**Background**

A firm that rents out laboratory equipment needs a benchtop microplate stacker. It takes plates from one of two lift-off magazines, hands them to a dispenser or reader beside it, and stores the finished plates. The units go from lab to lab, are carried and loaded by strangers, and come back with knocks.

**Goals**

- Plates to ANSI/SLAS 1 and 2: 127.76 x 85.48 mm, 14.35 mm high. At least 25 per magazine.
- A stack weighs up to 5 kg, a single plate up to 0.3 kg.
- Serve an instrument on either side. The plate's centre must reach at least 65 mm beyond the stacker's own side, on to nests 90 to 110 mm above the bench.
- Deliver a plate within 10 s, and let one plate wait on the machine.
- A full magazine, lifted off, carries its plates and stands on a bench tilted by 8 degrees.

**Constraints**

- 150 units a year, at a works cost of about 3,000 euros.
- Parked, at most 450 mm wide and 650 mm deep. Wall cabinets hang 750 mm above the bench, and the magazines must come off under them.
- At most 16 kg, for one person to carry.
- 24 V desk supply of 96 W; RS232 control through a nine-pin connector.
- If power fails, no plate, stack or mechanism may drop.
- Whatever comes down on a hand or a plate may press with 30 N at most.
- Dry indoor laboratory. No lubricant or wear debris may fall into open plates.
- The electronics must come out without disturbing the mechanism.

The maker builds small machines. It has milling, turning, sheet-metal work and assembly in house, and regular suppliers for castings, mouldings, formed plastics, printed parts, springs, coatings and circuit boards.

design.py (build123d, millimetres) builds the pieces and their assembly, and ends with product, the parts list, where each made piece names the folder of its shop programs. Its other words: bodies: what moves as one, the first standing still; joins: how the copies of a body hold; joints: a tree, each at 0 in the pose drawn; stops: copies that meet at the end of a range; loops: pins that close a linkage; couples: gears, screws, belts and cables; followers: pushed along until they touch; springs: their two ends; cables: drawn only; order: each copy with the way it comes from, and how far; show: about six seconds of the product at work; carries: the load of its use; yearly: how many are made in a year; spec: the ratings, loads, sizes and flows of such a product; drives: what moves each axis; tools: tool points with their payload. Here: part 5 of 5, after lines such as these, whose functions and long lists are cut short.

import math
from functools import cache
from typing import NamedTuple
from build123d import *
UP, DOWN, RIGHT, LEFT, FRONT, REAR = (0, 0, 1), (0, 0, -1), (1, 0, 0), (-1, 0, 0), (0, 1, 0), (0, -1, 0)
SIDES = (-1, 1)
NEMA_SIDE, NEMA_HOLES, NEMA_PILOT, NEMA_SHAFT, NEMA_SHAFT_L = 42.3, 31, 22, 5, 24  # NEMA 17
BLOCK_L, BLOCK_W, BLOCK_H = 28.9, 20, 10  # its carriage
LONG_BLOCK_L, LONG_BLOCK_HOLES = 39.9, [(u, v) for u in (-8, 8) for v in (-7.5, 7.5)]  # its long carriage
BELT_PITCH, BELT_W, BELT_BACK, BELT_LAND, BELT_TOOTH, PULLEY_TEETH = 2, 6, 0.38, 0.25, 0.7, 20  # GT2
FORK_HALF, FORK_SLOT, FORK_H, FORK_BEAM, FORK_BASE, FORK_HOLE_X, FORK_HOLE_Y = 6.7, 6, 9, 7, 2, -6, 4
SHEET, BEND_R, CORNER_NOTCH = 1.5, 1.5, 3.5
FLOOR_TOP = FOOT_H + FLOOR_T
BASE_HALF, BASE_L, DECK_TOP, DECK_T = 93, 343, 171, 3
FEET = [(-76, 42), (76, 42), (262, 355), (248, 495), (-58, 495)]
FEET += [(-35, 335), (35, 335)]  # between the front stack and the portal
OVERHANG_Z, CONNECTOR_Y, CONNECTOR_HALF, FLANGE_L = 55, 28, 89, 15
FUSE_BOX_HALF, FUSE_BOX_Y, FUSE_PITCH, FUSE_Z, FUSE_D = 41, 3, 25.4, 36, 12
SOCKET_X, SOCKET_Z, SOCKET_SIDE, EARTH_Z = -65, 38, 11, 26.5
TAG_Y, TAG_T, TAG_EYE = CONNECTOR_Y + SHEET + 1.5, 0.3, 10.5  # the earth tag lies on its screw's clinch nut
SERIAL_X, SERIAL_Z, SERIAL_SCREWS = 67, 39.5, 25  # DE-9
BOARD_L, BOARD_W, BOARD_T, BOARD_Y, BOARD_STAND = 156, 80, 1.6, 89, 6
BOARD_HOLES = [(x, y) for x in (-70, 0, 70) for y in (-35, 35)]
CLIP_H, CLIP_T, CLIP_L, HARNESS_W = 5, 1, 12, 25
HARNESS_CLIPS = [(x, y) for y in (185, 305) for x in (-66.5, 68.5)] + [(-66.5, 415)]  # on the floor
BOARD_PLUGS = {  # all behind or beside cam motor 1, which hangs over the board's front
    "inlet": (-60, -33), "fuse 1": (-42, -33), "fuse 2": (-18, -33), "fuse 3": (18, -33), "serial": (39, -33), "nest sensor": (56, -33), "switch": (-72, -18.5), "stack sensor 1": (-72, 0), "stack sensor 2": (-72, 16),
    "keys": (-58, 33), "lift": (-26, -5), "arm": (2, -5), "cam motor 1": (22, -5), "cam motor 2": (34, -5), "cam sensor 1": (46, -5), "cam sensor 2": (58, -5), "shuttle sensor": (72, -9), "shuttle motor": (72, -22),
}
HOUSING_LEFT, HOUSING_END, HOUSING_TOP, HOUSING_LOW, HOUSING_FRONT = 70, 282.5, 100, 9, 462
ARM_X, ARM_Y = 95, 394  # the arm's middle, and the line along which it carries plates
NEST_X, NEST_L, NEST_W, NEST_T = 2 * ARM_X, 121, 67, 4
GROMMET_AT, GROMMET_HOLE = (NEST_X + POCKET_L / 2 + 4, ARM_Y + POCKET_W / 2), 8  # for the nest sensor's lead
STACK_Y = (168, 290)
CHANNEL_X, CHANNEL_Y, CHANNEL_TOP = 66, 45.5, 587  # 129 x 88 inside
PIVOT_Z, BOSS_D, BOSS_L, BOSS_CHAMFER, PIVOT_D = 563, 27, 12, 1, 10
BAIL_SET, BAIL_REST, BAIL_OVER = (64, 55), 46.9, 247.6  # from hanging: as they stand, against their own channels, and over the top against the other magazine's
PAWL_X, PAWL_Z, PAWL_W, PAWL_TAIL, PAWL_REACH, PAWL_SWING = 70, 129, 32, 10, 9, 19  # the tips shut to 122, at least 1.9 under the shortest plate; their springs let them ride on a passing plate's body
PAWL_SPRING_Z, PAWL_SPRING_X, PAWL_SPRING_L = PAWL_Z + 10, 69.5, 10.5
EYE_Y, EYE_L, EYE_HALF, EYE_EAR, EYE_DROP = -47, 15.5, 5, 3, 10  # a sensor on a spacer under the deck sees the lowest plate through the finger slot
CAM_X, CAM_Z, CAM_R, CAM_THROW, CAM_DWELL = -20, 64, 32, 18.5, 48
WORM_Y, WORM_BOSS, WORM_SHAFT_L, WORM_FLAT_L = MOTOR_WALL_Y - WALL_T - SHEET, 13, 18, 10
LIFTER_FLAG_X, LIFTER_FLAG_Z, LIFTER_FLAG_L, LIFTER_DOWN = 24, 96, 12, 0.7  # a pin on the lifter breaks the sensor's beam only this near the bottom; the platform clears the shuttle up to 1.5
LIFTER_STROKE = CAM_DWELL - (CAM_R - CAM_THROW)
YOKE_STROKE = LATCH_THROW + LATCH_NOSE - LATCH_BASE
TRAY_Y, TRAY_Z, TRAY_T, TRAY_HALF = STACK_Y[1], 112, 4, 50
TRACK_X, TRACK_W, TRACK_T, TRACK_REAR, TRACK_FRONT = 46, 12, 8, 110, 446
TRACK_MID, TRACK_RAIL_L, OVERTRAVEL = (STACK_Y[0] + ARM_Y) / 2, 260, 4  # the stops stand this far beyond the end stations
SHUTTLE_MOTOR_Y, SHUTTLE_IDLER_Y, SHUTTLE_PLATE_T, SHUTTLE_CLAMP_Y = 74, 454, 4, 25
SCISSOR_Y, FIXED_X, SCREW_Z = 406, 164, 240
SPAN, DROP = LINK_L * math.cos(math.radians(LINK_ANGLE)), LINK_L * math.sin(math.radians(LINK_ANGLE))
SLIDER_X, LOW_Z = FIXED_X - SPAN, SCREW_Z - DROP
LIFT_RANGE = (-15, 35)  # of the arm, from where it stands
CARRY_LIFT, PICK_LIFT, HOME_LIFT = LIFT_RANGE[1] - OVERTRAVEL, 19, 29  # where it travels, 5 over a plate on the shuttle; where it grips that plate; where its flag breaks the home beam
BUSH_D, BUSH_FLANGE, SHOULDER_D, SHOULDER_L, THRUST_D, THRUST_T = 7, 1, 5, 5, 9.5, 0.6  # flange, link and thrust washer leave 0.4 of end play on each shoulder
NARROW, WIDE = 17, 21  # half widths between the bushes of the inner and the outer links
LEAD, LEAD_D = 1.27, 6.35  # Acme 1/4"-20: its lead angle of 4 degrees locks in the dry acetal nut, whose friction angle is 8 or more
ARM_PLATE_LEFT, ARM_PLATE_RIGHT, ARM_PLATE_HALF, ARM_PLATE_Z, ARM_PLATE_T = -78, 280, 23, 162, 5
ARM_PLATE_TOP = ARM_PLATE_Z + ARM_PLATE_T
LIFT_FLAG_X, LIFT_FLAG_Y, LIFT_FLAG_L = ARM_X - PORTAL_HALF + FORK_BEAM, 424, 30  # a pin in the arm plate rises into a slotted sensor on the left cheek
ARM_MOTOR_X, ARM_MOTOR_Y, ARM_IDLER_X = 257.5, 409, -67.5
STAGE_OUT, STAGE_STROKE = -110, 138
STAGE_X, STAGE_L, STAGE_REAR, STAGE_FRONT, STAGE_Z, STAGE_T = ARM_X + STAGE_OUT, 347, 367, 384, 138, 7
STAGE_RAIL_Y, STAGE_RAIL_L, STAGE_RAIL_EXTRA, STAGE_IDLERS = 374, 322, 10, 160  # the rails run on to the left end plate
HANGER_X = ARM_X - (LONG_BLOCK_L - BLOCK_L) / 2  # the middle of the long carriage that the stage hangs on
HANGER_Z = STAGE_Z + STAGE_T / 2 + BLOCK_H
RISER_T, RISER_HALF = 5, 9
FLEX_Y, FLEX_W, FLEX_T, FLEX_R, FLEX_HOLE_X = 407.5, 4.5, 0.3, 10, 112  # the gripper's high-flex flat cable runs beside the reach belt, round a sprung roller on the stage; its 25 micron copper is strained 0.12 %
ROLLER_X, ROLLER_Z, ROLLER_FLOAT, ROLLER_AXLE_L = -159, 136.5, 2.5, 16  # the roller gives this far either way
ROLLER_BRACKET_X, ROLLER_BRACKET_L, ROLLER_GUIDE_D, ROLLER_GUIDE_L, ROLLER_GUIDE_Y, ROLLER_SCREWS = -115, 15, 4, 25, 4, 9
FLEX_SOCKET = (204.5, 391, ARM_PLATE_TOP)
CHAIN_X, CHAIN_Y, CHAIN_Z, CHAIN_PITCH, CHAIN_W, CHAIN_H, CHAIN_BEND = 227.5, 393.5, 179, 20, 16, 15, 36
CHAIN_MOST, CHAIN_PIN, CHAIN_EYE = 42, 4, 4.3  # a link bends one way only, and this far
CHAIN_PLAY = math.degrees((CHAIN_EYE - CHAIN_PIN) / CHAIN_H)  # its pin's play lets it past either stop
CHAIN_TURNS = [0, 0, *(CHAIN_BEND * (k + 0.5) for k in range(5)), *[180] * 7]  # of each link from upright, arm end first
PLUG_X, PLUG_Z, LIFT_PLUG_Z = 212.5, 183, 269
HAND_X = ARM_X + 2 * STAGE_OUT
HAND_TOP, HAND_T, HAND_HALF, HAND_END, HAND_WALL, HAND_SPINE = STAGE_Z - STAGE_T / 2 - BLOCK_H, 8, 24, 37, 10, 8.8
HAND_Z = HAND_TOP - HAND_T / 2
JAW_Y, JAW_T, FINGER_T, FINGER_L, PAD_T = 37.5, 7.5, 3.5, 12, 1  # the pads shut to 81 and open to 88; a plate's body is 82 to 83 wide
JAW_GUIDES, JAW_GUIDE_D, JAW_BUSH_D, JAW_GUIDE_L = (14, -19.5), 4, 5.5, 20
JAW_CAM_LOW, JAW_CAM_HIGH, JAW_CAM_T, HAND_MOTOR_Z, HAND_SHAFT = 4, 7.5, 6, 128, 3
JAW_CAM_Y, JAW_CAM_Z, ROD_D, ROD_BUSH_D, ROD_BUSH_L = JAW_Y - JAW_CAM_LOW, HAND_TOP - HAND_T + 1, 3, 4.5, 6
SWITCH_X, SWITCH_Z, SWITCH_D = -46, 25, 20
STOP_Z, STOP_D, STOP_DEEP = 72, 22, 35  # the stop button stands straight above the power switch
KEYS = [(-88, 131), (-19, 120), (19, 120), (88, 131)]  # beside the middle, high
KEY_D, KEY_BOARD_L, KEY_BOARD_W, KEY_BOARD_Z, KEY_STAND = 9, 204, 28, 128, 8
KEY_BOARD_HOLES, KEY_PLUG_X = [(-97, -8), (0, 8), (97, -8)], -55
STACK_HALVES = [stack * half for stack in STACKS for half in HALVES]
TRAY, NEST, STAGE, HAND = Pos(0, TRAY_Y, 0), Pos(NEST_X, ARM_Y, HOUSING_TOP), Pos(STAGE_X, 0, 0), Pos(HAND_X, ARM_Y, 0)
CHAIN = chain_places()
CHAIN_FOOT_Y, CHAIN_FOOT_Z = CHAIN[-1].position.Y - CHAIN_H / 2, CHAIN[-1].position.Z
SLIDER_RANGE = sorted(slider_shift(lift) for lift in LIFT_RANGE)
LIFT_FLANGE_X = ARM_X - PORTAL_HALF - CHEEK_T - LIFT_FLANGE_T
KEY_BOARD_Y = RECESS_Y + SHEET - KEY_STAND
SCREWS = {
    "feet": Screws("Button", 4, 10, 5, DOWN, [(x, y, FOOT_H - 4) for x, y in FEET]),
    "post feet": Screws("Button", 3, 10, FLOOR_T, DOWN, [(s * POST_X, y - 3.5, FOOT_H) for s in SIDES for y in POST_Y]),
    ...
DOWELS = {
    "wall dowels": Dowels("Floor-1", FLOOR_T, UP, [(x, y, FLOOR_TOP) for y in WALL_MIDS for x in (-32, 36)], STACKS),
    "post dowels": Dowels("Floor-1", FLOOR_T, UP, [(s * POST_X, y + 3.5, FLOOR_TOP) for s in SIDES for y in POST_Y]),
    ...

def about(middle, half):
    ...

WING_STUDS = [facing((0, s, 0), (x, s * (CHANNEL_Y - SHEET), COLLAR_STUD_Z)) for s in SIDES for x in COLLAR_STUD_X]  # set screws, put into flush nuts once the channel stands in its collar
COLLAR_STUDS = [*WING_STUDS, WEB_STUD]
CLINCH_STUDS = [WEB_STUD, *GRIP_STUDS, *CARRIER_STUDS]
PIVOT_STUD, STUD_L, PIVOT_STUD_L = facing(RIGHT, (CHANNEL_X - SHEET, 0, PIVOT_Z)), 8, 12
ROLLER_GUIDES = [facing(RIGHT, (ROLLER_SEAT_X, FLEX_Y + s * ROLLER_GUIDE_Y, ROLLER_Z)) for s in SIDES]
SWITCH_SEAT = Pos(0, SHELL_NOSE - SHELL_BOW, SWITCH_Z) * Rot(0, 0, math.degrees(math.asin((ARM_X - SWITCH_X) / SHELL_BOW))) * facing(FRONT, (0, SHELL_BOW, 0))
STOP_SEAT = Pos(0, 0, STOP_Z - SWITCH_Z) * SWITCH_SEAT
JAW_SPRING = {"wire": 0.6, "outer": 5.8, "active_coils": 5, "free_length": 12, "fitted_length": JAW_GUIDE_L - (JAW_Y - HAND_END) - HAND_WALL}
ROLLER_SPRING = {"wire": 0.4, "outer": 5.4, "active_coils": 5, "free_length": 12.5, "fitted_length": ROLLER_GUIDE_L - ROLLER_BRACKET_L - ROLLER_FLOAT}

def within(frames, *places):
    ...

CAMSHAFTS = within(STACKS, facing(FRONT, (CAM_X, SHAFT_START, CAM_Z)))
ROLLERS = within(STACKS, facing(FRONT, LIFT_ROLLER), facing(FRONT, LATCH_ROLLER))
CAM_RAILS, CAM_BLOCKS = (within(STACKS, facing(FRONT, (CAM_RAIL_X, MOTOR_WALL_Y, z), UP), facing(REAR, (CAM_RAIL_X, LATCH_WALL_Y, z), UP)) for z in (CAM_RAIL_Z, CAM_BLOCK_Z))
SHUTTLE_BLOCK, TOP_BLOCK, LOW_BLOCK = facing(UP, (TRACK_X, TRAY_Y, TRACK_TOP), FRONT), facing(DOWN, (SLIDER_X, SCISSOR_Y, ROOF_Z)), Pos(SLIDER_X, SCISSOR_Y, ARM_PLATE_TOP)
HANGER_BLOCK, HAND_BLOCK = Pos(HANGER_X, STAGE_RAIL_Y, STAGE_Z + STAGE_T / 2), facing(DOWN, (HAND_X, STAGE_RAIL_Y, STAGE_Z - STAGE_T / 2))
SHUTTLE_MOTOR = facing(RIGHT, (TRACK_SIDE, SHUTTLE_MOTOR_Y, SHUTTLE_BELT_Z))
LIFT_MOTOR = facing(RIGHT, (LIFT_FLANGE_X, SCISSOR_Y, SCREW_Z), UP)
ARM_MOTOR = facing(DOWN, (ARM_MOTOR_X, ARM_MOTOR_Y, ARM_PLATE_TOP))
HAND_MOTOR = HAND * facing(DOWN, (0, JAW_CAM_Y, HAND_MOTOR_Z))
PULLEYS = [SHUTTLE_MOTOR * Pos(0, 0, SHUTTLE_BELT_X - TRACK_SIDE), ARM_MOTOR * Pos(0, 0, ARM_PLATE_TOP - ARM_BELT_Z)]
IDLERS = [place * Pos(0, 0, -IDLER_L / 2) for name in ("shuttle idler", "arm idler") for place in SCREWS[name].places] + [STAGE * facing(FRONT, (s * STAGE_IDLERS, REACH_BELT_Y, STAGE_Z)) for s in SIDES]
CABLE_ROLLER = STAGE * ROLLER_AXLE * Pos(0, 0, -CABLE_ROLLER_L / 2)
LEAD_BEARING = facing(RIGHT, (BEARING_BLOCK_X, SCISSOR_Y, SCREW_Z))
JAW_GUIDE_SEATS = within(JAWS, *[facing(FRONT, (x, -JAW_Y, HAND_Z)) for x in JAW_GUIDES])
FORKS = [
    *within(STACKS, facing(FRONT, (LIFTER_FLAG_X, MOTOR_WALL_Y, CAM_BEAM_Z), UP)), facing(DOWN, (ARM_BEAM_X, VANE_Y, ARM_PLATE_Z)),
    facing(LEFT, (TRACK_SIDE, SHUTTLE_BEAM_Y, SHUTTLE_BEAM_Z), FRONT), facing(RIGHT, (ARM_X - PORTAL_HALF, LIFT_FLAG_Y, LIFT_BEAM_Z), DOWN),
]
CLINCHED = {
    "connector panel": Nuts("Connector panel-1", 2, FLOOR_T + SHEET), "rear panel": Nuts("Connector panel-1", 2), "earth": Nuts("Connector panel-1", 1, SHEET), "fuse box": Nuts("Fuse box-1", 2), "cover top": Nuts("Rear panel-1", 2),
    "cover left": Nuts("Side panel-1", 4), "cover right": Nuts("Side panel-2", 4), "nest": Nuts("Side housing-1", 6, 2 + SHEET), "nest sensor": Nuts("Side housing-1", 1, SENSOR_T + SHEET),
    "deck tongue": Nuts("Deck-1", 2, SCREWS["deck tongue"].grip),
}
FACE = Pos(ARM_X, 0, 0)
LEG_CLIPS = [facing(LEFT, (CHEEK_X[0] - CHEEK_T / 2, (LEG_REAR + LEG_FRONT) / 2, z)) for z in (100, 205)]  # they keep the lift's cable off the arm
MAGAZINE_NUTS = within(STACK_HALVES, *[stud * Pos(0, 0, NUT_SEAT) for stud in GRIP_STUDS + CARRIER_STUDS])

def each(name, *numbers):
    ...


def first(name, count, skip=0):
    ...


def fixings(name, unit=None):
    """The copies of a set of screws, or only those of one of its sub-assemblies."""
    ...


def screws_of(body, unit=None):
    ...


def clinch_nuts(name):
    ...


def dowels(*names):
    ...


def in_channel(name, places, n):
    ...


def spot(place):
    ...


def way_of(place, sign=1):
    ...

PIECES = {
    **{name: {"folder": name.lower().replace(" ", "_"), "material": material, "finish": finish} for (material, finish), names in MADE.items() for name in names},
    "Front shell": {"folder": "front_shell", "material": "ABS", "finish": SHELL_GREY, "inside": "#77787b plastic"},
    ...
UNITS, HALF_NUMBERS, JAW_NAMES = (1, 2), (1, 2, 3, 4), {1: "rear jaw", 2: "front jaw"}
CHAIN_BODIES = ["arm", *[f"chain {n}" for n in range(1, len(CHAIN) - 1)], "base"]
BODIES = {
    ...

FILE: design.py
    "hand": ["Gripper body-1", "Gripper cover-1", "Stage carriage-1", "Belt clamp-4", "Cable clamp-2", "Grip motor-1", "Rod bush-1", *first("Jaw bush", 4), *first("Jaw spring", 4), *screws_of("hand")],
    "grip": ["Jaw cam-1", "Grip motor shaft-1", "Set screw M2-1"],
    "rear jaw": ["Jaw-1", "Jaw pad-1", "Push rod-1", "Push shoe-1", *each("Jaw guide", 1, 2)],
    "front jaw": ["Jaw-2", "Jaw pad-2", "Jaw shoe-1", *each("Jaw guide", 3, 4)],
    "chain 1": ["Chain link-1", "Cable tie-1"],
    **{body: [f"Chain link-{n}"] for n, body in enumerate(CHAIN_BODIES[2:-1], 2)},
}


def joint(kind, name, on, at, axis, limits=None, moves=None, **more):
    return {"name": name, "type": kind, "on": on, "moves": moves or name, "at": list(at), "axis": list(axis), **({"range": [round(v, 2) for v in limits]} if limits else {}), **more}


STATIONS = (STACK_Y[0] - TRAY_Y, ARM_Y - TRAY_Y)  # under the rear magazine, and under the arm
SHUTTLE_RANGE = (STATIONS[0] - OVERTRAVEL, STATIONS[1] + OVERTRAVEL)
STAGE_RANGE = (-STAGE_STROKE - STAGE_OUT, STAGE_STROKE - STAGE_OUT)
CARRY = {"lift": CARRY_LIFT}  # no catch enforces it: the controller raises the arm before shuttle or stage travel
JAW_STROKE = JAW_CAM_HIGH - JAW_CAM_LOW
JOINTS = [
    *[joint("hinge", f"cam {k}", "base", spot(place), FRONT) for k, place in zip(UNITS, CAMSHAFTS)],
    joint("slide", "shuttle", "base", (TRACK_X, TRAY_Y, TRAY_Z), FRONT, SHUTTLE_RANGE, after=CARRY),
    joint("slide", "lift", "base", (FIXED_X, SCISSOR_Y, LOW_Z), UP, LIFT_RANGE, "arm"),
    joint("slide", "stage", "arm", (HANGER_X, STAGE_RAIL_Y, HANGER_Z), RIGHT, STAGE_RANGE, after=CARRY),
    joint("slide", "hand", "stage", (HAND_X, STAGE_RAIL_Y, HAND_TOP), RIGHT, STAGE_RANGE),
    joint("hinge", "grip", "hand", spot(HAND_MOTOR), UP, (0, 90)),
    *[joint("slide", name, "hand", (HAND_X, ARM_Y + s * JAW_Y, HAND_Z), (0, s, 0), (0, JAW_STROKE)) for name, s in zip(JAW_NAMES.values(), SIDES)],
    *[joint("slide", f"lifter {k}", "base", spot(CAM_BLOCKS[2 * k - 2]), UP, (0, LIFTER_STROKE)) for k in UNITS],
    *[joint("slide", f"yoke {k}", "base", spot(CAM_BLOCKS[2 * k - 1]), UP, (0, YOKE_STROKE)) for k in UNITS],
    *[joint("hinge", f"roller {n}", f"{'lifter' if n % 2 else 'yoke'} {(n + 1) // 2}", spot(place), FRONT) for n, place in enumerate(ROLLERS, 1)],
    *[joint("hinge", f"pawl {n}", "base", spot(place * Pos(PAWL_X, 0, PAWL_Z)), FRONT if n % 2 else REAR, (0, PAWL_SWING)) for n, place in enumerate(STACK_HALVES, 1)],
    *[joint("hinge", f"bail {k}", "base", (0, y, PIVOT_Z), (s, 0, 0), (BAIL_REST - angle, BAIL_OVER - angle), holds_by=[f"Wave washer-{2 * k}", f"Bail-{k}"]) for k, y, s, angle in zip(UNITS, STACK_Y, SIDES, BAIL_SET)],
    joint("hinge", "shuttle pulley", "base", spot(PULLEYS[0]), RIGHT),
    joint("hinge", "arm pulley", "arm", spot(PULLEYS[1]), UP),
    *[joint("hinge", f"idler {n}", on, spot(place), way_of(place)) for n, (on, place) in enumerate(zip(("base", "arm", "stage", "stage"), IDLERS), 1)],
    joint("slide", "roller fork", "stage", spot(STAGE * Pos(ROLLER_BRACKET_X, FLEX_Y, ROLLER_Z)), RIGHT, about(0, ROLLER_FLOAT)),
    joint("hinge", "cable roller", "roller fork", spot(CABLE_ROLLER), FRONT),
    joint("slide", "upper slider", "base", (SLIDER_X, SCISSOR_Y, SCREW_Z), RIGHT, SLIDER_RANGE),
    joint("hinge", "lead screw", "base", spot(LEAD_BEARING), RIGHT),
    joint("slide", "lower slider", "arm", (SLIDER_X, SCISSOR_Y, LOW_Z), RIGHT, SLIDER_RANGE),
    joint("hinge", "inner links", "arm", (FIXED_X, SCISSOR_Y, LOW_Z), FRONT),
    *[joint("hinge", name, "base", (FIXED_X, SCISSOR_Y + s * WIDE, SCREW_Z), FRONT) for name, s in zip(("rear link", "front link"), SIDES)],
    *[joint("hinge", body, on, spot(place), RIGHT, (b - a - CHAIN_MOST - CHAIN_PLAY, b - a + CHAIN_PLAY), limp=True) for on, body, place, a, b in zip(CHAIN_BODIES, CHAIN_BODIES[1:-1], CHAIN[1:], CHAIN_TURNS, CHAIN_TURNS[1:])],
]
LOOPS = [
    {"between": ["inner links", "upper slider"], "at": [SLIDER_X, SCISSOR_Y, SCREW_Z], "axis": FRONT},
    *[{"between": [name, other], "at": [x, SCISSOR_Y + s * WIDE, z], "axis": FRONT} for name, s in zip(("rear link", "front link"), SIDES) for other, x, z in (("lower slider", SLIDER_X, LOW_Z), ("inner links", FIXED_X - SPAN / 2, SCREW_Z - DROP / 2))],
    {"between": CHAIN_BODIES[-2:], "at": spot(CHAIN[-1]), "axis": RIGHT},
]
BELT_RATIO = 360 / (PULLEY_TEETH * BELT_PITCH)  # degrees a millimetre
COUPLES = [
    {"follows": "shuttle pulley", "drive": "shuttle", "ratio": -BELT_RATIO, "between": ["Pulley-1", "Belt clamp-1"], "belt": "Shuttle belt-1"},
    {"follows": "idler 1", "drive": "shuttle pulley", "between": ["Idler-1", "Pulley-1"], "belt": "Shuttle belt-1"},
    {"follows": "arm pulley", "drive": "stage", "ratio": -BELT_RATIO, "between": ["Pulley-2", "Belt clamp-2"], "belt": "Arm belt-1"},
    {"follows": "idler 2", "drive": "arm pulley", "between": ["Idler-2", "Pulley-2"], "belt": "Arm belt-1"},
    {"follows": "idler 3", "drive": "stage", "ratio": -BELT_RATIO, "between": ["Idler-3", "Belt clamp-3"], "belt": "Reach belt-1"},
    {"follows": "idler 4", "drive": "idler 3", "between": ["Idler-4", "Idler-3"], "belt": "Reach belt-1"},
    {"follows": "hand", "drive": "stage", "ratio": 1, "between": ["Belt clamp-4", "Belt clamp-3"], "belt": "Reach belt-1"},
    {"follows": "lead screw", "drive": "upper slider", "ratio": -360 / LEAD, "between": ["Lead screw-1", "Lead nut-1"], "unit": True},
]
FOLLOWERS = [
    *[{"joint": f"{name} {k}", "between": [f"Roller outer-{2 * k - back}", f"Cam-{k}"], "toward": -1} for k in UNITS for name, back in (("lifter", 1), ("yoke", 0))],
    *[{"joint": f"pawl {n}", "between": [f"Pawl-{n}", f"Yoke-{(n + 1) // 2}"], "toward": -1} for n in HALF_NUMBERS],
    {"joint": "rear jaw", "between": ["Push shoe-1", "Jaw cam-1"], "toward": -1},
    {"joint": "front jaw", "between": ["Jaw shoe-1", "Jaw cam-1"], "toward": -1},
]
STOPS = [
    *[{"joint": "shuttle", "at": at, "between": ["Shuttle carriage-1", f"Track stop-{n}"]} for n, at in enumerate(SHUTTLE_RANGE, 1)],
    *[{"joint": "lift", "at": at, "between": ["Top carriage-1", f"Lift buffer-{n}"]} for n, at in zip((2, 1), LIFT_RANGE)],
    *[{"joint": "stage", "at": at, "between": ["Hanger carriage-1", f"Stage stop-{n}"]} for n, at in zip((2, 1), STAGE_RANGE)],
    *[{"joint": "roller fork", "at": s * ROLLER_FLOAT, "between": [piece, "Roller bracket-1"]} for s, piece in zip(SIDES, ("Roller guide-1", "Roller fork-1"))],
    {"joint": "grip", "at": 0, "between": ["Jaw cam-1", "Gripper body-1"]},
    *[{"joint": f"pawl {n}", "at": 0, "between": [f"Pawl-{n}", f"Pawl carrier-{n}"]} for n in HALF_NUMBERS],
    *[{"joint": f"bail {k}", "at": round(at - angle, 2), "between": [f"Bail-{k}", f"Channel-{2 * host}"]} for k, angle in zip(UNITS, BAIL_SET) for at, host in ((BAIL_REST, k), (BAIL_OVER, 3 - k))],
]
SPRINGS = [
    *[{"copy": f"Pawl spring-{n}", "from": ["base", spot(place * Pos(PAWL_SPRING_X + PAWL_SPRING_L, 0, PAWL_SPRING_Z))], "to": [f"pawl {n}", spot(place * Pos(PAWL_SPRING_X, 0, PAWL_SPRING_Z))]} for n, place in enumerate(STACK_HALVES, 1)],
    *[{"copy": f"Jaw spring-{n}", "from": ["hand", spot(place * Pos(0, 0, JAW_GUIDE_L - JAW_SPRING["fitted_length"]))], "to": [JAW_NAMES[(n + 1) // 2], spot(place * Pos(0, 0, JAW_GUIDE_L))]} for n, place in enumerate(JAW_GUIDE_SEATS, 1)],
    *[{"copy": f"Roller spring-{n}", "from": ["stage", spot(STAGE * place * Pos(0, 0, ROLLER_SPRING["fitted_length"]))], "to": ["roller fork", spot(STAGE * place)]} for n, place in enumerate(ROLLER_GUIDES, 1)],
]
DRIVES = [
    *[{"joint": f"cam {k}", "by": [f"Cam motor-{k}", f"Cam motor shaft-{k}"], "rated": 1.8, "peak": 3.5, "speed": 180, "brake": True} for k in UNITS],  # no brake is fitted: the worm locks itself
    {"joint": "shuttle", "by": ["Stepper caps-1", "Stepper shaft-1"], "rated": 26, "peak": 60, "speed": 250},
    {"joint": "lift", "by": ["Stepper caps-2", "Stepper shaft-2"], "rated": 30, "peak": 43, "speed": 25, "brake": True},  # at the travel height, where the scissor gives least; no brake is fitted: the lead screw locks itself
    {"joint": "stage", "by": ["Arm motor caps-1", "Arm motor shaft-1"], "rated": 9, "peak": 29, "speed": 150},  # set to 0.5 A, so that it can't push a hand with more than 30 N
    {"joint": "grip", "by": ["Grip motor-1", "Grip motor shaft-1"], "rated": 0.2, "peak": 0.4, "speed": 180},
]
BUSH_HOSTS = 3 * ["Outer link-1"] + 3 * ["Outer link-2"] + 2 * ["Inner link-1"] + 2 * ["Inner link-2"]

JOINS = [  # pivot pins, collar screws, and screws and nuts on the moving bodies also get threadlocker
    *[[copy, nuts.host, "press"] for name, nuts in CLINCHED.items() for copy in clinch_nuts(name)],
    *[[copy, "Floor-1", "press"] for copy in first("Clinch nut M4", len(FEET))],
    *[[copy, "Fascia-1", "press"] for copy in first("Key standoff", len(KEY_BOARD_HOLES))],
    *[[copy, f"Channel-{n}", "press"] for n in HALF_NUMBERS for copy in (*in_channel("Stud", CLINCH_STUDS, n), f"Pivot stud-{n}", *in_channel("Flush nut", WING_STUDS, n))],
    *[[copy, these.host, "press"] for name, these in DOWELS.items() for copy in dowels(name)],
    *[[f"Lifter flag-{k}", f"Lifter-{k}", "press"] for k in UNITS],
    *[[f"Pawl pin-{n}", f"Pawl carrier-{n}", "press"] for n in HALF_NUMBERS],
    *[[f"Magazine base-{k}", "Deck-1", "rests"] for k in UNITS],  # a whole magazine lifts off with its pawls and bail, though its pieces count to the base
    *[[f"Cam pin-{k}", f"{host}-{k}", "press"] for k in UNITS for host in ("Cam", "Camshaft")],
    *[[f"Cam bearing inner-{n}", f"Camshaft-{(n + 1) // 2}", "press"] for n in HALF_NUMBERS],
    ["Screw bearing outer-1", "Bearing block-1", "press"],
    *[[f"Bush-{n}", host, "press"] for n, host in enumerate(BUSH_HOSTS, 1)],
    *[[f"{stop} stop-{n}", host, "press"] for stop, host in (("Track", "Track-1"), ("Lift", "Portal roof-1"), ("Stage", "Stage bar-1")) for n in UNITS],
    *[[f"Lift buffer-{n}", f"Lift stop-{n}", "press"] for n in UNITS],
    ["Lift flag-1", "Arm plate-1", "press"],
    ["Roller axle-1", "Roller fork-1", "press"],
    ["Jaw shoe-1", "Jaw-2", "press"],
    ["Tail bush-1", "Fixed pivot-1", "press"],
    ["Cable bush-1", "Arm plate-1", "press"],
    *[[copy, "Gripper body-1", "press"] for copy in (*first("Jaw bush", 4), "Rod bush-1")],
    *[["Push rod-1", host, "press"] for host in ("Jaw-1", "Push shoe-1")],
    ["Flat cable socket-1", "Arm plate-1", "glue"],
    ["Guard bumper-1", "Portal cheek-2", "glue"],
    *[[copy, "Floor-1", "glue"] for copy in first("Harness clip", len(HARNESS_CLIPS))],
    *[[copy, "Portal cheek-1", "glue"] for copy in first("Cable clip", len(LEG_CLIPS))],
    *[[f"Jaw pad-{n}", f"Jaw-{n}", "glue"] for n in UNITS],
    *[[f"Guard tape-{n}", host, "glue"] for n in UNITS for host in (f"Portal cheek-{n}", "Guard-1")],  # one half of each tape is stuck to either piece; hooks and loops part, and the guard pulls off
    *[[copy, "Front shell-1", "glue"] for copy in ("Window-1", "Fascia-1", *first("Shell block", 2))],
    *[[copy, "Key board-1", "solder"] for copy in first("Key", len(KEYS))],
    ["Power socket-1", "Connector panel-1", "snap"],
    ["Cable tie-1", "Chain link-1", "tie"],
]

# Order of assembly


def put(copies, way=None, travel=40, **more):
    return {"put": [copies] if isinstance(copies, str) else copies, **({"from": list(way), "travel": travel} if way else {}), **more}


def fix(*names, unit=None):
    return [put(fixings(name, unit), SCREWS[name].way, SCREWS[name].length + 8) for name in names]


def fix_rail(name, carriage, place, unit=None, length=BLOCK_L):
    """The screws of a rail; the carriage, at place, is slid off those that it covers."""
    these, clear, along = SCREWS[name], length / 2 + 4, Plane(place).x_dir
    offsets = {copy: ((these.on[(unit or 1) - 1] * seat).position - place.position).dot(along) for copy, seat in zip(fixings(name, unit), these.seats)}
    covered = [put(copy, these.way, these.length + 8, aside={carriage: list(along * (offset - math.copysign(clear, offset)))}) for copy, offset in offsets.items() if abs(offset) < clear]
    return [put([copy for copy, offset in offsets.items() if abs(offset) >= clear], these.way, these.length + 8), *covered]


def clinch(*names):
    return [put(clinch_nuts(name), [-v for v in SCREWS[name].way], 8) for name in names]


def each_way(copies, places, travel):
    """One step for each direction from which these copies come."""
    ways = [way_of(place) for place in places]
    return [put([copy for copy, its in zip(copies, ways) if its == way], way, travel) for way in dict.fromkeys(ways)]


def group(name, *steps):
    return {"group": name, "steps": list(steps)}


def pair(name, n):
    return [f"{name} inner-{n}", f"{name} outer-{n}"]


def motor(name, n):
    return [f"{name} {part}-{n}" for part in ("caps", "stator", "shaft")]


def cam_unit(k):
    """The bearings are pressed on the camshaft by their inner rings, and slide into the walls. The motor comes last, from behind, and is centred by its shaft."""
    a, b = 2 * k - 1, 2 * k
    return [
        group(f"lifter {k}", put(f"Lifter-{k}"), put(f"Lifter flag-{k}", REAR, 15), put(pair("Roller", a), FRONT), *fix("lift roller", unit=k), put(f"Platform-{k}", UP), *fix("platform", unit=k)),
        group(f"camshaft {k}", put(f"Camshaft-{k}"), put(f"Cam-{k}", FRONT, 50), put(f"Cam pin-{k}", RIGHT), put(pair("Cam bearing", a), REAR, 15), put(pair("Cam bearing", b), FRONT, 15)),
        group(f"latch {k}", put(f"Latch wall-{k}"), put([f"Cam rail-{b}", f"Cam carriage-{b}"], REAR), *fix_rail("yoke rail", f"Cam carriage-{b}", CAM_BLOCKS[b - 1], k), put(f"Yoke-{k}", REAR), *fix("yoke", unit=k), put(pair("Roller", b), REAR), *fix("latch roller", unit=k)),
        group(
            f"cam unit {k}", put(f"Motor wall-{k}"), put(f"Fork sensor-{k}", FRONT), *fix("cam sensor", unit=k), put([f"Cam rail-{a}", f"Cam carriage-{a}"], FRONT), *fix_rail("lifter rail", f"Cam carriage-{a}", CAM_BLOCKS[a - 1], k),
            put(f"@lifter {k}", FRONT), *fix("lifter", unit=k), put(f"@camshaft {k}", FRONT, 70), put(f"@latch {k}", FRONT, 50),
        ),
        put(f"@cam unit {k}", UP, 130),
        *fix("wall feet", unit=k),
        group(f"cam motor {k}", put([f"Cam motor-{k}", f"Cam motor shaft-{k}"]), put(f"Cam motor plate-{k}", FRONT), *fix("cam motor", unit=k)),
        put(f"@cam motor {k}", path=[[0, -WORM_SHAFT_L + SHEET - 0.5, 0], [-140, 0, 0]]), put(f"Set screw M5-{k}", LEFT), *fix("cam motor plate", unit=k),
    ]


def magazine(k):
    """Studs and flush nuts are clinched in the bare channel. It goes down into the collar off centre, and then outward on to its stud."""
    halves, apart, steps = (2 * k - 1, 2 * k), [], []
    for n in halves:
        half, out, inward = STACK_HALVES[n - 1], RIGHT if n % 2 else LEFT, LEFT if n % 2 else RIGHT
        wings = within([half], *WING_STUDS)
        apart += [
            group(f"pawl {n}", put(f"Pawl carrier-{n}"), put(f"Pawl spring-{n}", inward), put(f"Pawl-{n}", inward), put(f"Pawl pin-{n}", FRONT, 75)),
            group(f"channel {n}", put(f"Channel-{n}"), put([*in_channel("Stud", CLINCH_STUDS, n), f"Pivot stud-{n}"], inward, 15), *each_way(in_channel("Flush nut", WING_STUDS, n), wings, 15)),
        ]
        steps += [
            put(f"@channel {n}", path=[[STUD_L * inward[0], 0, 0], [0, 0, 70]]),
            *each_way(in_channel("Collar screw", WING_STUDS, n), wings, 20),
            *each_way(in_channel("Dome nut", COLLAR_STUDS, n), within([half], *COLLAR_STUDS), 30),
            put([f"@pawl {n}"], out), put([f"Finger grip-{n}", f"Pivot boss-{n}"], out), put(first("Nut M3", 4, 4 * (n - 1)), out),
        ]
    return [*apart, group(f"magazine {k}", put(f"Magazine base-{k}"), *steps, put(f"Bail-{k}", (0, SIDES[k - 1], 0), 90), put(each("Wave washer", *halves), UP), put(f"Pivot pin-{halves[0]}", RIGHT), put(f"Pivot pin-{halves[1]}", LEFT)), put(f"@magazine {k}", UP, 70)]


def idler(n):
    return [f"Idler-{n}", f"Idler core-{n}"]


*BOARD_NUTS, EARTH_NUT = first("Nut M3", len(BOARD_HOLES) + 1, len(MAGAZINE_NUTS))
ORDER = [  # a wound belt is endless: it is laid over its wheels with the idler slack, and then tensioned
    put("Floor-1"), put(dowels("wall dowels", "post dowels", "cheek dowels"), UP, 10), put(first("Clinch nut M4", len(FEET)), UP, 10), put(first("Foot", len(FEET)), DOWN, 15), *fix("feet"), put(first("Harness clip", len(HARNESS_CLIPS)), UP, 10),
    *cam_unit(2), *cam_unit(1),
    # Shuttle
    put("Track-1", UP), *fix("track"), put(["Shuttle rail-1", "Shuttle carriage-1"], UP), *fix_rail("track rail", "Shuttle carriage-1", SHUTTLE_BLOCK), put(first("Track stop", 2), UP),
    group("shuttle motor", put("Shuttle motor plate-1"), put(motor("Stepper", 1), LEFT), *fix("shuttle motor"), put("Pulley-1", RIGHT), put("Set screw M3-1", FRONT, 15), put("Fork sensor-4", LEFT, 15), *fix("shuttle sensor")),
    put("@shuttle motor", UP, 60), put("Idler post-1", RIGHT), *fix("idler post", "track ends"), put(idler(1), RIGHT), *fix("shuttle idler"), put("Flange nut-1", LEFT, 20),
    put("Shuttle belt-1", in_place="wound"), put("Shuttle tray-1", UP), *fix("tray"), put("Tray spacer-1", RIGHT), put("Belt clamp-1", path=[[0, 0, -2], [30, 0, 0]]), *fix("tray clamp"),
    # Gripper, stage and arm
    group("grip motor", put(["Grip motor-1", "Grip motor shaft-1"])),
    group(
        "gripper", put("Gripper body-1"), put(each("Jaw bush", 1, 2), REAR, 15), put([*each("Jaw bush", 3, 4), "Rod bush-1"], FRONT, 30), group("push rod", put("Push rod-1"), put("Push shoe-1", FRONT, 10)), put("@push rod", FRONT, 90),
        group("rear jaw", put("Jaw-1"), put("Jaw pad-1", FRONT)), put("@rear jaw", REAR, 20), put("@grip motor", UP), *fix("hand motor"), put("Jaw cam-1", DOWN), put("Set screw M2-1", FRONT, 15),
        group("front jaw", put("Jaw-2"), put("Jaw pad-2", REAR), put("Jaw shoe-1", REAR, 10)), put("@front jaw", FRONT),
        put(first("Jaw spring", 4), DOWN), put(each("Jaw guide", 1, 2), FRONT, 27), put(each("Jaw guide", 3, 4), REAR, 27), put("Cable clamp-2", UP), *fix("hand cable"),
    ),
    group("cable roller", put("Roller fork-1"), put("Cable roller-1", UP), put("Roller axle-1", FRONT, 20), put(first("Roller spring", 2), RIGHT, 15), put("Roller bracket-1", RIGHT, 15), put(first("Roller guide", 2), RIGHT)),
    group(
        "stage", put("Stage bar-1"), put(["Hanger rail-1", "Hanger carriage-1"], UP), *fix_rail("upper rail", "Hanger carriage-1", HANGER_BLOCK, length=LONG_BLOCK_L), put(["Stage rail-1", "Stage carriage-1"], DOWN), *fix_rail("lower rail", "Stage carriage-1", HAND_BLOCK), put(first("Stage stop", 2), UP),
        put("End plate-1", LEFT), put("Vane plate-1", RIGHT), *fix("stage left", "stage right"), put(idler(3), FRONT), put(idler(4), FRONT),
        *fix("stage idler", "tensioner"), put("Flange nut-3", FRONT), put("Riser-1", FRONT), *fix("riser"),
        put("Reach belt-1", in_place="wound"), put("Hanger-1", UP), *fix("hanger block"), put("Belt clamp-3", path=[[0, 0, -2], [0, 30, 0]]), *fix("anchor"), put("Cable clamp-1", DOWN), *fix("arm cable"),
        put("@gripper", DOWN), *fix("hand"), put("Belt clamp-4", path=[[0, 0, 2], [30, 0, 0]]), *fix("hand clamp"), put("Gripper cover-1", RIGHT, 60), *fix("hand cover"),
        put("@cable roller", path=[[-25, 0, 0], [0, 40, 0]]), *fix("roller bracket"),
    ),
    group(
        "arm", put("Arm plate-1"), put("Cable bush-1", UP, 10), put("Lift flag-1", UP, 10), put("Low pivot-1", UP), put("Chain bracket-1", UP), *fix("low pivot", "chain bracket", "arm earth", "arm screen"), put("Flat cable socket-1", UP), put("Plug-1", REAR), *fix("arm plug"),
        put(motor("Arm motor", 1), UP), *fix("arm motor"), put("Pulley-2", DOWN), put("Set screw M3-2", RIGHT), put(idler(2), DOWN), *fix("arm idler"), put("Flange nut-2", UP), put("Fork sensor-3", DOWN), *fix("arm sensor"),
        put("@stage", DOWN), *fix("hanger"), put("Arm belt-1", in_place="wound"), put("Belt clamp-2", path=[[0, -2, 0], [30, 0, 0]]), *fix("riser clamp"),
        put(["Low rail-1", "Low carriage-1"], UP), *fix_rail("low rail", "Low carriage-1", LOW_BLOCK), put("Saddle-1", UP), *fix("saddle"),
    ),
    # Portal and scissor
    group("fixed pivot", put("Fixed pivot-1"), put("Tail bush-1", LEFT)),
    group("bearing block", put("Bearing block-1"), put(pair("Screw bearing", 1), LEFT)),
    group("left cheek", put("Portal cheek-1"), put("Fork sensor-5", RIGHT, 15), *fix("lift sensor")),
    group("lead nut", put("Lead nut-1"), *fix("nut")),
    group("lift motor", put("Lift motor flange-1"), put(dowels("flange dowels"), RIGHT, 10), put(motor("Stepper", 2), LEFT), *fix("lift motor"), put("Coupling-1", RIGHT), put("Set screw M3-3", DOWN), put("Plug-2", LEFT), *fix("lift plug")),
    *[group(f"outer link {n}", put(f"Outer link-{n}"), put(first("Bush", 3, 3 * n - 3), (0, -s, 0), 10)) for n, s in zip(UNITS, SIDES)],
    *[group(f"inner link {n}", put(f"Inner link-{n}"), put(first("Bush", 2, 4 + 2 * n), (0, -s, 0), 10)) for n, s in zip(UNITS, SIDES)],
    group(
        "portal", put("Portal roof-1"), put(dowels("bearing dowels"), DOWN, 10), put(["Top rail-1", "Top carriage-1"], DOWN), *fix_rail("top rail", "Top carriage-1", TOP_BLOCK), put(first("Lift stop", 2), DOWN), put(first("Lift buffer", 2), DOWN, 15),
        put("Slider-1", DOWN), *fix("slider"), put("@bearing block", DOWN), *fix("bearing block"), put("Lead screw-1", RIGHT, 190), put("Screw nut-1", LEFT, 20),
        put("@lead nut", RIGHT, 110), put("@fixed pivot", RIGHT, 50), *fix("fixed pivot"), put(dowels("roof dowels"), DOWN, 10), put("@left cheek", DOWN), put("Portal cheek-2", DOWN), *fix("roof"),  # the lead nut is wound on over the tail
        put("@lift motor", LEFT), *fix("lift flange"), put("Set screw M3-4", DOWN), put("@arm", DOWN, 200),
        put("@inner link 1", REAR), put("Link tie-1", FRONT), put("@inner link 2", FRONT), *fix("tie rear", "tie front"), put(each("Thrust washer", 7, 8), REAR, 10), put(each("Thrust washer", 9, 10), FRONT, 10),
        put(each("Pivot screw", 5, 6), REAR, 20), put(each("Pivot screw", 7, 8), FRONT, 20),
        put("@outer link 1", REAR), put("@outer link 2", FRONT), put(first("Thrust washer", 3), REAR, 10), put(first("Thrust washer", 3, 3), FRONT, 10),
        put([*each("Pivot screw", 1, 2), "Centre screw-1"], REAR, 25), put([*each("Pivot screw", 3, 4), "Centre screw-2"], FRONT, 25), put("Portal beam-1", REAR), *fix("beam left", "beam right"),
    ),
    # Side housing
    put(first("Housing frame", 2), UP, 100), put("Chain post-1", UP, 100), *fix("frame feet", "chain post"),
    group("housing", put("Side housing-1"), *clinch("nest", "nest sensor"), put("Grommet-1", UP, 10), put("Nest-1", UP), put("Sensor-1", UP), *fix("nest", "nest sensor")),
    put("@housing", UP, 110), *fix("housing top", "housing face"),
    # Deck and portal
    put(first("Post", 6), UP, 170), *fix("post feet"),
    group("deck", put("Deck-1"), *clinch("deck tongue"), put(first("Magazine keeper", 4), DOWN), *fix("keepers"), put(first("Sensor spacer", 2), DOWN), put(first("Stack sensor", 2), DOWN), *fix("stack sensors")), put("@deck", UP, 140), *fix("deck"),
    put("@portal", UP, 260), *fix("cheek feet", "deck tongue"), put(first("Cable clip", len(LEG_CLIPS)), LEFT, 10), put("Guard bumper-1", RIGHT, 10),
    put("Chain foot end-1", FRONT), *fix("chain foot"), put("Chain top end-1", UP), *fix("chain top"), *[put(link, in_place="opened") for link in first("Chain link", len(CHAIN) - 2)],  # each link snaps over the next one's pins
    put("Cable tie-1", in_place="wound"),
    # The board goes in and out at the rear, on its standoffs, and is screwed from under the floor
    group("board", put("Main board-1"), put(first("Board standoff", len(BOARD_HOLES)), DOWN, 15), put(BOARD_NUTS, UP, 15)), put("@board", path=[[0, 0, 4], [0, -120, 0]]), *fix("board"),
    # Panels
    group(
        "connectors", put("Connector panel-1"), *clinch("connector panel", "rear panel", "earth"), *fix("earth"), put("Earth tag-1", FRONT, 10), put(EARTH_NUT, FRONT, 10), put("Power socket-1", REAR), put("Serial plug-1", FRONT), put(first("Jack screw", 2), REAR),
    ),
    put("@connectors", UP, 60), *fix("connector panel"),
    group("fuses", put("Fuse box-1"), *clinch("fuse box"), put(first("Fuse holder", 3), REAR), put(first("Fuse nut", 3), FRONT)), put("@fuses", REAR, 50),
    group("rear panel", put("Rear panel-1"), *clinch("cover top")), put("@rear panel", REAR, 60), *fix("rear panel", "fuse box"),
    *[step for n, name, way in ((1, "left", LEFT), (2, "right", RIGHT)) for step in (group(f"{name} panel", put(f"Side panel-{n}"), *clinch(f"cover {name}")), put(f"@{name} panel", way, 10), *fix(f"{name} panel"))],
    put("Rear cover-1", UP, 90), *fix("cover top", "cover left", "cover right"),
    # Shell, guard and magazines
    put("Guard tape-1", REAR), put("Guard tape-2", REAR), put("Guard-1", REAR, 80),
    group("keys", put("Key board-1"), put(first("Key", len(KEYS)), FRONT)),
    group("fascia", put("Fascia-1"), put(first("Key standoff", len(KEY_BOARD_HOLES)), FRONT), put("@keys", REAR), *fix("key board")),
    group("shell", put("Front shell-1"), put("Window-1", REAR), put("@fascia", FRONT), put("Shell block-1", RIGHT), put("Shell block-2", LEFT), put("Power switch-1", way_of(SWITCH_SEAT)), put("Switch nut-1", way_of(SWITCH_SEAT, -1)), put("Stop button-1", way_of(STOP_SEAT)), put("Stop nut-1", way_of(STOP_SEAT, -1))),
    put("@shell", FRONT, 220), *fix("shell"),
    *magazine(1), *magazine(2),
]

# Wiring


def lead(d, *points, body="base", finish="black rubber"):
    """A cable through points, each on the given body unless it names its own."""
    points = [point if isinstance(point[0], str) else (body, point) for point in points]
    places = [Vector(point) for _, point in points]
    runs = [Vector(), *[(b - a) * (b - a).length ** 2 for a, b in zip(places, places[1:])], Vector()]
    ways = [a + b for a, b in zip(runs, runs[1:])]  # the longer run leads
    return {"d": d, "finish": finish, "through": [[on, [round(v, 1) for v in point], [round(v, 2) for v in way.normalized()]] for (on, point), way in zip(points, ways)]}


def from_board(plug, beside=0):
    x, y = BOARD_PLUGS[plug]
    return [(x + beside, BOARD_Y + y, FLOOR_TOP + BOARD_STAND + BOARD_T + z) for z in (0, 13)]


def along_floor(x, end):
    return [(x, 150, DUCT_Z + 12), (x, 175, DUCT_Z), (x, end, DUCT_Z)]


UP_THE_LEG = [spot(LEG_CLIPS[0] * Pos(0, 0, CLIP_T + CLIP_H / 2))[:2] + [z] for z in (70, 220)]
DUCT_Z, WINDOW_Z, CAN_Y = FLOOR_TOP + CLIP_T + CLIP_H / 2, FLOOR_TOP + 20, WORM_Y - 16.5
ARM_PLUG_Y, CHAIN_MOUTH = CHAIN_Y + CHAIN_H / 2 - 15, (CHAIN_X + 2, CHAIN_Y - 3, CHAIN_Z + 6)
FLEX_MID, ON_PLATE = FLEX_R + FLEX_T / 2, ARM_PLATE_TOP + FLEX_T
ROUND_THE_ROLLER = [("roller fork", (STAGE_X + ROLLER_X - FLEX_MID * math.sin(turn), FLEX_Y, ROLLER_Z + FLEX_MID * math.cos(turn))) for turn in (k * math.pi / 4 for k in range(5))]
EYE_LEAD_Z = DECK_TOP - DECK_T - EYE_DROP - 4
CHAIN_WAY = [(body, spot(place * Pos(0, 0, CHAIN_PITCH / 2))) for body, place in zip(CHAIN_BODIES, CHAIN)][::-1]

# Rails: 24 V 4 A from the desk supply, by the DC socket, and by the rocker switch and the stop button in series, each of which cuts every drive.
#   F1, 24 V 1.25 A: bridge U7, cam motor 2.  F3, 24 V 1.25 A: bridge U6, cam motor 1.  Each limits at 2.4 A, or 3.5 N m; a full stack takes 0.6 A.
#   F2, 24 V 1.25 A: stepper drivers A1 (shuttle) and A3 (arm, by the drag chain and the arm plug), on heat sinks, chopping 1.4 A and 0.5 A a phase: 61 N at the shuttle, 29 N at the stage;
#     and A2 (lift, by the lift plug), set to 0.4 A: 0.11 N m, at most 175 N on the nut and its bearing, and 110 N at the arm once it is within 50 of the portal.
#     The lift is never switched off. All three hold with 11.9 W, or 0.49 A; with one axis at its rated force and speed they take 0.76 A.
#   F4, 0.75 A, on the board, feeds both step-down converters.
#   12 V 0.5 A from U4: bridge U8, grip motor, by the drag chain and the 8-way high-flex flat cable; the motor homes on the jaw cam's stop at a quarter of its voltage, until its encoder stands.
#   5 V 0.3 A from U3: controller U1, RS232 transceiver U2, key board, the grip motor's encoder, each on an input of its own.
CABLES = [
    lead(3, *from_board("inlet"), (SOCKET_X, CONNECTOR_Y + 23, SOCKET_Z), (SOCKET_X, CONNECTOR_Y + 17, SOCKET_Z)),
    lead(1.5, (SOCKET_X - 3, CONNECTOR_Y + 17, SOCKET_Z - 3), (SOCKET_X - 3, CONNECTOR_Y + 22, SOCKET_Z - 8), (SOCKET_X + TAG_EYE - 4, CONNECTOR_Y + 14, EARTH_Z), (SOCKET_X + TAG_EYE, TAG_Y + TAG_T, EARTH_Z)),
    *[lead(2.5, *from_board(f"fuse {n}"), (x, FUSE_BOX_Y + 42, FUSE_Z), (x, FUSE_BOX_Y + 32, FUSE_Z)) for n, x in enumerate((-FUSE_PITCH, 0, FUSE_PITCH), 1)],
    lead(2.5, *from_board("serial"), (SERIAL_X, CONNECTOR_Y + 20, SERIAL_Z), (SERIAL_X, CONNECTOR_Y + SHEET + 9, SERIAL_Z)),
    lead(3, *from_board("switch"), (-78, 90, 40), *along_floor(-76, 455), (-70, 475, DUCT_Z + 1), (SWITCH_X - 2, 505, SWITCH_Z), spot(FACE * SWITCH_SEAT * Pos(0, 0, -18))),
    lead(2.5, spot(FACE * SWITCH_SEAT * Pos(0, -6, -18)), (SWITCH_X + 3, 509, SWITCH_Z + 8), (SWITCH_X + 4, 494, SWITCH_Z + 27), (SWITCH_X + 4, 500, STOP_Z - 3), spot(FACE * STOP_SEAT * Pos(0, 0, -STOP_DEEP))),
    lead(3, *from_board("keys"), *along_floor(-62, 478), (0, 508, DUCT_Z + 4), (ARM_X + KEY_PLUG_X, 515, 60), (ARM_X + KEY_PLUG_X, 516, KEY_BOARD_Z - 10), (ARM_X + KEY_PLUG_X, KEY_BOARD_Y - BOARD_T, KEY_BOARD_Z)),
    lead(3, *from_board("lift"), (-44, 100, 39), (-55, 124, 37), *along_floor(-57, 430), (-22, 455, 30), *UP_THE_LEG, (-16, 452, 245), (-30, 430, LIFT_PLUG_Z + 2), (-32, 410, LIFT_PLUG_Z), (LIFT_FLANGE_X - 15, SCISSOR_Y, LIFT_PLUG_Z)),
    lead(2.5, (LIFT_FLANGE_X - 15, SCISSOR_Y + 5, LIFT_PLUG_Z), (-40, 420, LIFT_PLUG_Z), (-43, 440, 255), (-43, 438, SCREW_Z + 2), spot(LIFT_MOTOR * Pos(0, -NEMA_SIDE / 2 - 4, -34.5))),
    lead(1.5, (LIFT_FLANGE_X - 15, SCISSOR_Y + 7, LIFT_PLUG_Z), (-28, 430, LIFT_PLUG_Z + 5), (-8, 447, 264), (9, 447, 256), (9, 436, 246), (7.5, LIFT_FLAG_Y + 2, 238), spot(FORKS[4] * Pos(FORK_HOLE_X - 3, 0, 1))),
    lead(2.5, *from_board("shuttle motor"), (50, 70, 48), (20, SHUTTLE_MOTOR_Y, 63), spot(SHUTTLE_MOTOR * Pos(0, -NEMA_SIDE / 2 - 4, -34.5))),
    lead(1.5, *from_board("shuttle sensor"), (55, 88, 60), (49, 93.5, 76), (49, 98.5, 86), (50, 100, 98), spot(FORKS[3] * Pos(FORK_HOLE_X, FORK_HALF, 1))),

    *[lead(1.5, *from_board("cam motor 1", 2 * s), (50, 90 + 2 * s, 44), (74, 92 + 2.5 * s, 46), (80, STACK_Y[0] + CAN_Y - 8 - 4 * s, CAM_Z + s * 10.4 - 8), (77, STACK_Y[0] + CAN_Y, CAM_Z + s * 10.4)) for s in SIDES],
    *[lead(1.5, *from_board("cam motor 2", 2 * s), (55 + 2 * s, 98, 38), (74 + 1.5 * s, 118, 36), *along_floor(76 + 1.5 * s, 195), (76 + 1.5 * s, 204, DUCT_Z + 1), (77 + 2 * s, 220 - 2 * s, 36), (79 + s, STACK_Y[1] + CAN_Y - 8 - 4 * s, CAM_Z + s * 10.4 - 8), (77, STACK_Y[1] + CAN_Y, CAM_Z + s * 10.4)) for s in SIDES],
    lead(1.5, *from_board("cam sensor 1"), (52, 105, 38), (57, 135, 36), (50, STACK_Y[0] - 23, 40), (LIFTER_FLAG_X + 2, STACK_Y[0] - 26, 72), spot(FORKS[0] * Pos(FORK_HOLE_X - 3, 0, 1))),
    lead(1.5, *from_board("cam sensor 2"), (60, 110, 37), *along_floor(60, 255), (50, STACK_Y[1] - 23, 36), (LIFTER_FLAG_X + 2, STACK_Y[1] - 26, 72), spot(FORKS[1] * Pos(FORK_HOLE_X - 3, 0, 1))),
    lead(1.5, *from_board("stack sensor 1"), (-75, 100, 100), (-74, STACK_Y[0] - 56, EYE_LEAD_Z - 9), (-60, STACK_Y[0] - 54, EYE_LEAD_Z), (-EYE_HALF, STACK_Y[0] - 54, EYE_LEAD_Z)),
    lead(1.5, *from_board("stack sensor 2"), *along_floor(-70, 196), (-70, 208, DUCT_Z + 1), (-75, 230, 50), (-75, STACK_Y[1] - 56, EYE_LEAD_Z - 9), (-60, STACK_Y[1] - 54, EYE_LEAD_Z), (-EYE_HALF, STACK_Y[1] - 54, EYE_LEAD_Z)),
    lead(1.5, *from_board("nest sensor"), (64, 80, 40), (65, 125, 38), *along_floor(65, 385), (90, 420, WINDOW_Z), (130, 425, WINDOW_Z), (245, 432, 50), (*GROMMET_AT, 88), (*GROMMET_AT, HOUSING_TOP + 3), (253, 443, 107), (239, 444, 104), (235.5, 438, 102.5), (NEST_X + 44.5, ARM_Y + NEST_W / 2 + 5, HOUSING_TOP + 2)),
    lead(4.5, *from_board("arm"), (16, 104, 37), (62, 122, 33), *along_floor(70.5, 370), (90, 405, WINDOW_Z), (130, 412, WINDOW_Z), (200, 425, WINDOW_Z - 8), (212, 455, WINDOW_Z - 8), (CHAIN_X - 4, CHAIN_FOOT_Y + CHAIN_H / 2 + 2, 40), *CHAIN_WAY[:-1], ("arm", CHAIN_MOUTH)),
    *[lead(1.2, CHAIN_MOUTH, (CHAIN_X, CHAIN_Y - 9 - k / 2, CHAIN_Z + 1), (CHAIN_X - 8, ARM_PLUG_Y - 7, CHAIN_Z + 1 - 2 * k), (PLUG_X + 2, ARM_PLUG_Y, PLUG_Z + 4.4 - 4.05 * k), body="arm") for k in range(4)],
    lead(2.5, (PLUG_X, ARM_PLUG_Y, PLUG_Z + 6), (PLUG_X - 5, ARM_PLUG_Y - 6, PLUG_Z + 8), (PLUG_X - 11, 395, PLUG_Z + 8), (PLUG_X, 430, PLUG_Z + 10), (ARM_MOTOR_X - 8, 441, 205), spot(ARM_MOTOR * Pos(0, -NEMA_SIDE / 2 - 4, -42.5)), body="arm"),
    lead(1.5, (PLUG_X - 2, ARM_PLUG_Y, PLUG_Z - 4), (PLUG_X - 9, 383, 177), (196, 398, 173), (FIXED_X + 14, FLEX_Y - 3.4, ARM_PLATE_TOP + 1), (FIXED_X - 14, FLEX_Y - 3.4, ARM_PLATE_TOP + 1), (124, 392, ARM_PLATE_TOP + 1), (120.5, 386, ARM_PLATE_TOP + 1.2), (119, 383.5, ARM_PLATE_TOP - 1), (118, 384, ARM_PLATE_Z), spot(FORKS[2] * Pos(FORK_HOLE_X, FORK_HALF, 1)), body="arm"),
    lead(2, (PLUG_X - 2, ARM_PLUG_Y, PLUG_Z - 8), (PLUG_X - 3, 382, 173), (PLUG_X - 6, 382.5, 169.5), spot(Pos(FLEX_SOCKET) * Pos(0, -4.5, 1.7)), body="arm"),
    lead(
        FLEX_T, spot(Pos(FLEX_SOCKET) * Pos(-5.5, 0, 1.3)), (192, 393, ON_PLATE + 1), (184, FLEX_Y - 2, ON_PLATE), (FIXED_X + 12, FLEX_Y, ON_PLATE), (FLEX_HOLE_X + 15, FLEX_Y, ON_PLATE),
        (FLEX_HOLE_X + 4, FLEX_Y, ON_PLATE + 2 * BUSH_FLANGE), (FLEX_HOLE_X, FLEX_Y, ARM_PLATE_Z + 2), (FLEX_HOLE_X, FLEX_Y, HANGER_Z), (ARM_X + RISER_HALF + 2, FLEX_Y, ROLLER_Z + FLEX_MID), (ARM_X - RISER_HALF, FLEX_Y, ROLLER_Z + FLEX_MID), *ROUND_THE_ROLLER,
        *[("hand", (HAND_X + x, y, z)) for x, y, z in ((-HAND_SPINE, FLEX_Y, ROLLER_Z - FLEX_MID), (HAND_SPINE + 2, FLEX_Y, ROLLER_Z - FLEX_MID), (17, 414, 127.5), (16, 425, 131), (11, ARM_Y + JAW_CAM_Y, 148), (6, ARM_Y + JAW_CAM_Y, HAND_MOTOR_Z + 25.5))],
        body="arm", finish="#ecebe6 plastic",
    ),
]

TO_TRAY = -ARM_X / 2 - STAGE_OUT  # the stage's travel until the gripper stands over the shuttle
product = {
    "name": "Microplate stacker",
    "yearly": 150,
    "pieces": PIECES,
    "bodies": BODIES,
    "joins": JOINS,
    "joints": JOINTS,
    "loops": LOOPS,
    "couples": COUPLES,
    "followers": FOLLOWERS,
    "stops": STOPS,
    "springs": SPRINGS,
    "drives": DRIVES,
    "tools": [{"on": "Gripper body-1", "at": [HAND_X, ARM_Y, HAND_TOP - HAND_T - FINGER_L / 2], "payload_kg": 0.3}],
    "carries": [{"on": [f"Platform-{k}"], "newtons": 50} for k in UNITS],
    "cables": CABLES,
    "order": ORDER,
    "show": [
        {"move": {"cam 2": 360, "lift": CARRY_LIFT}, "seconds": 2},  # a plate drops on the shuttle
        {"move": {"shuttle": STATIONS[1], "grip": 90}, "seconds": 0.5},
        {"move": {"stage": TO_TRAY}, "seconds": 0.45},
        {"move": {"lift": PICK_LIFT}, "seconds": 0.5},
        {"move": {"grip": 0}, "seconds": 0.5},
        {"move": {"lift": CARRY_LIFT}, "seconds": 0.5},
        {"move": {"stage": STAGE_RANGE[1] - OVERTRAVEL, "shuttle": STATIONS[0]}, "seconds": 1.3},
        {"move": {"lift": -5, "cam 1": 240}, "seconds": 1.5},  # it is set down on the instrument while the next one drops
        {"move": {"grip": 90, "cam 1": 360}, "seconds": 0.7},
    ],
    "spec": {"size": [None, None, CHANNEL_TOP], "grams": 13000, "volts": 24, "watts": 96},
}
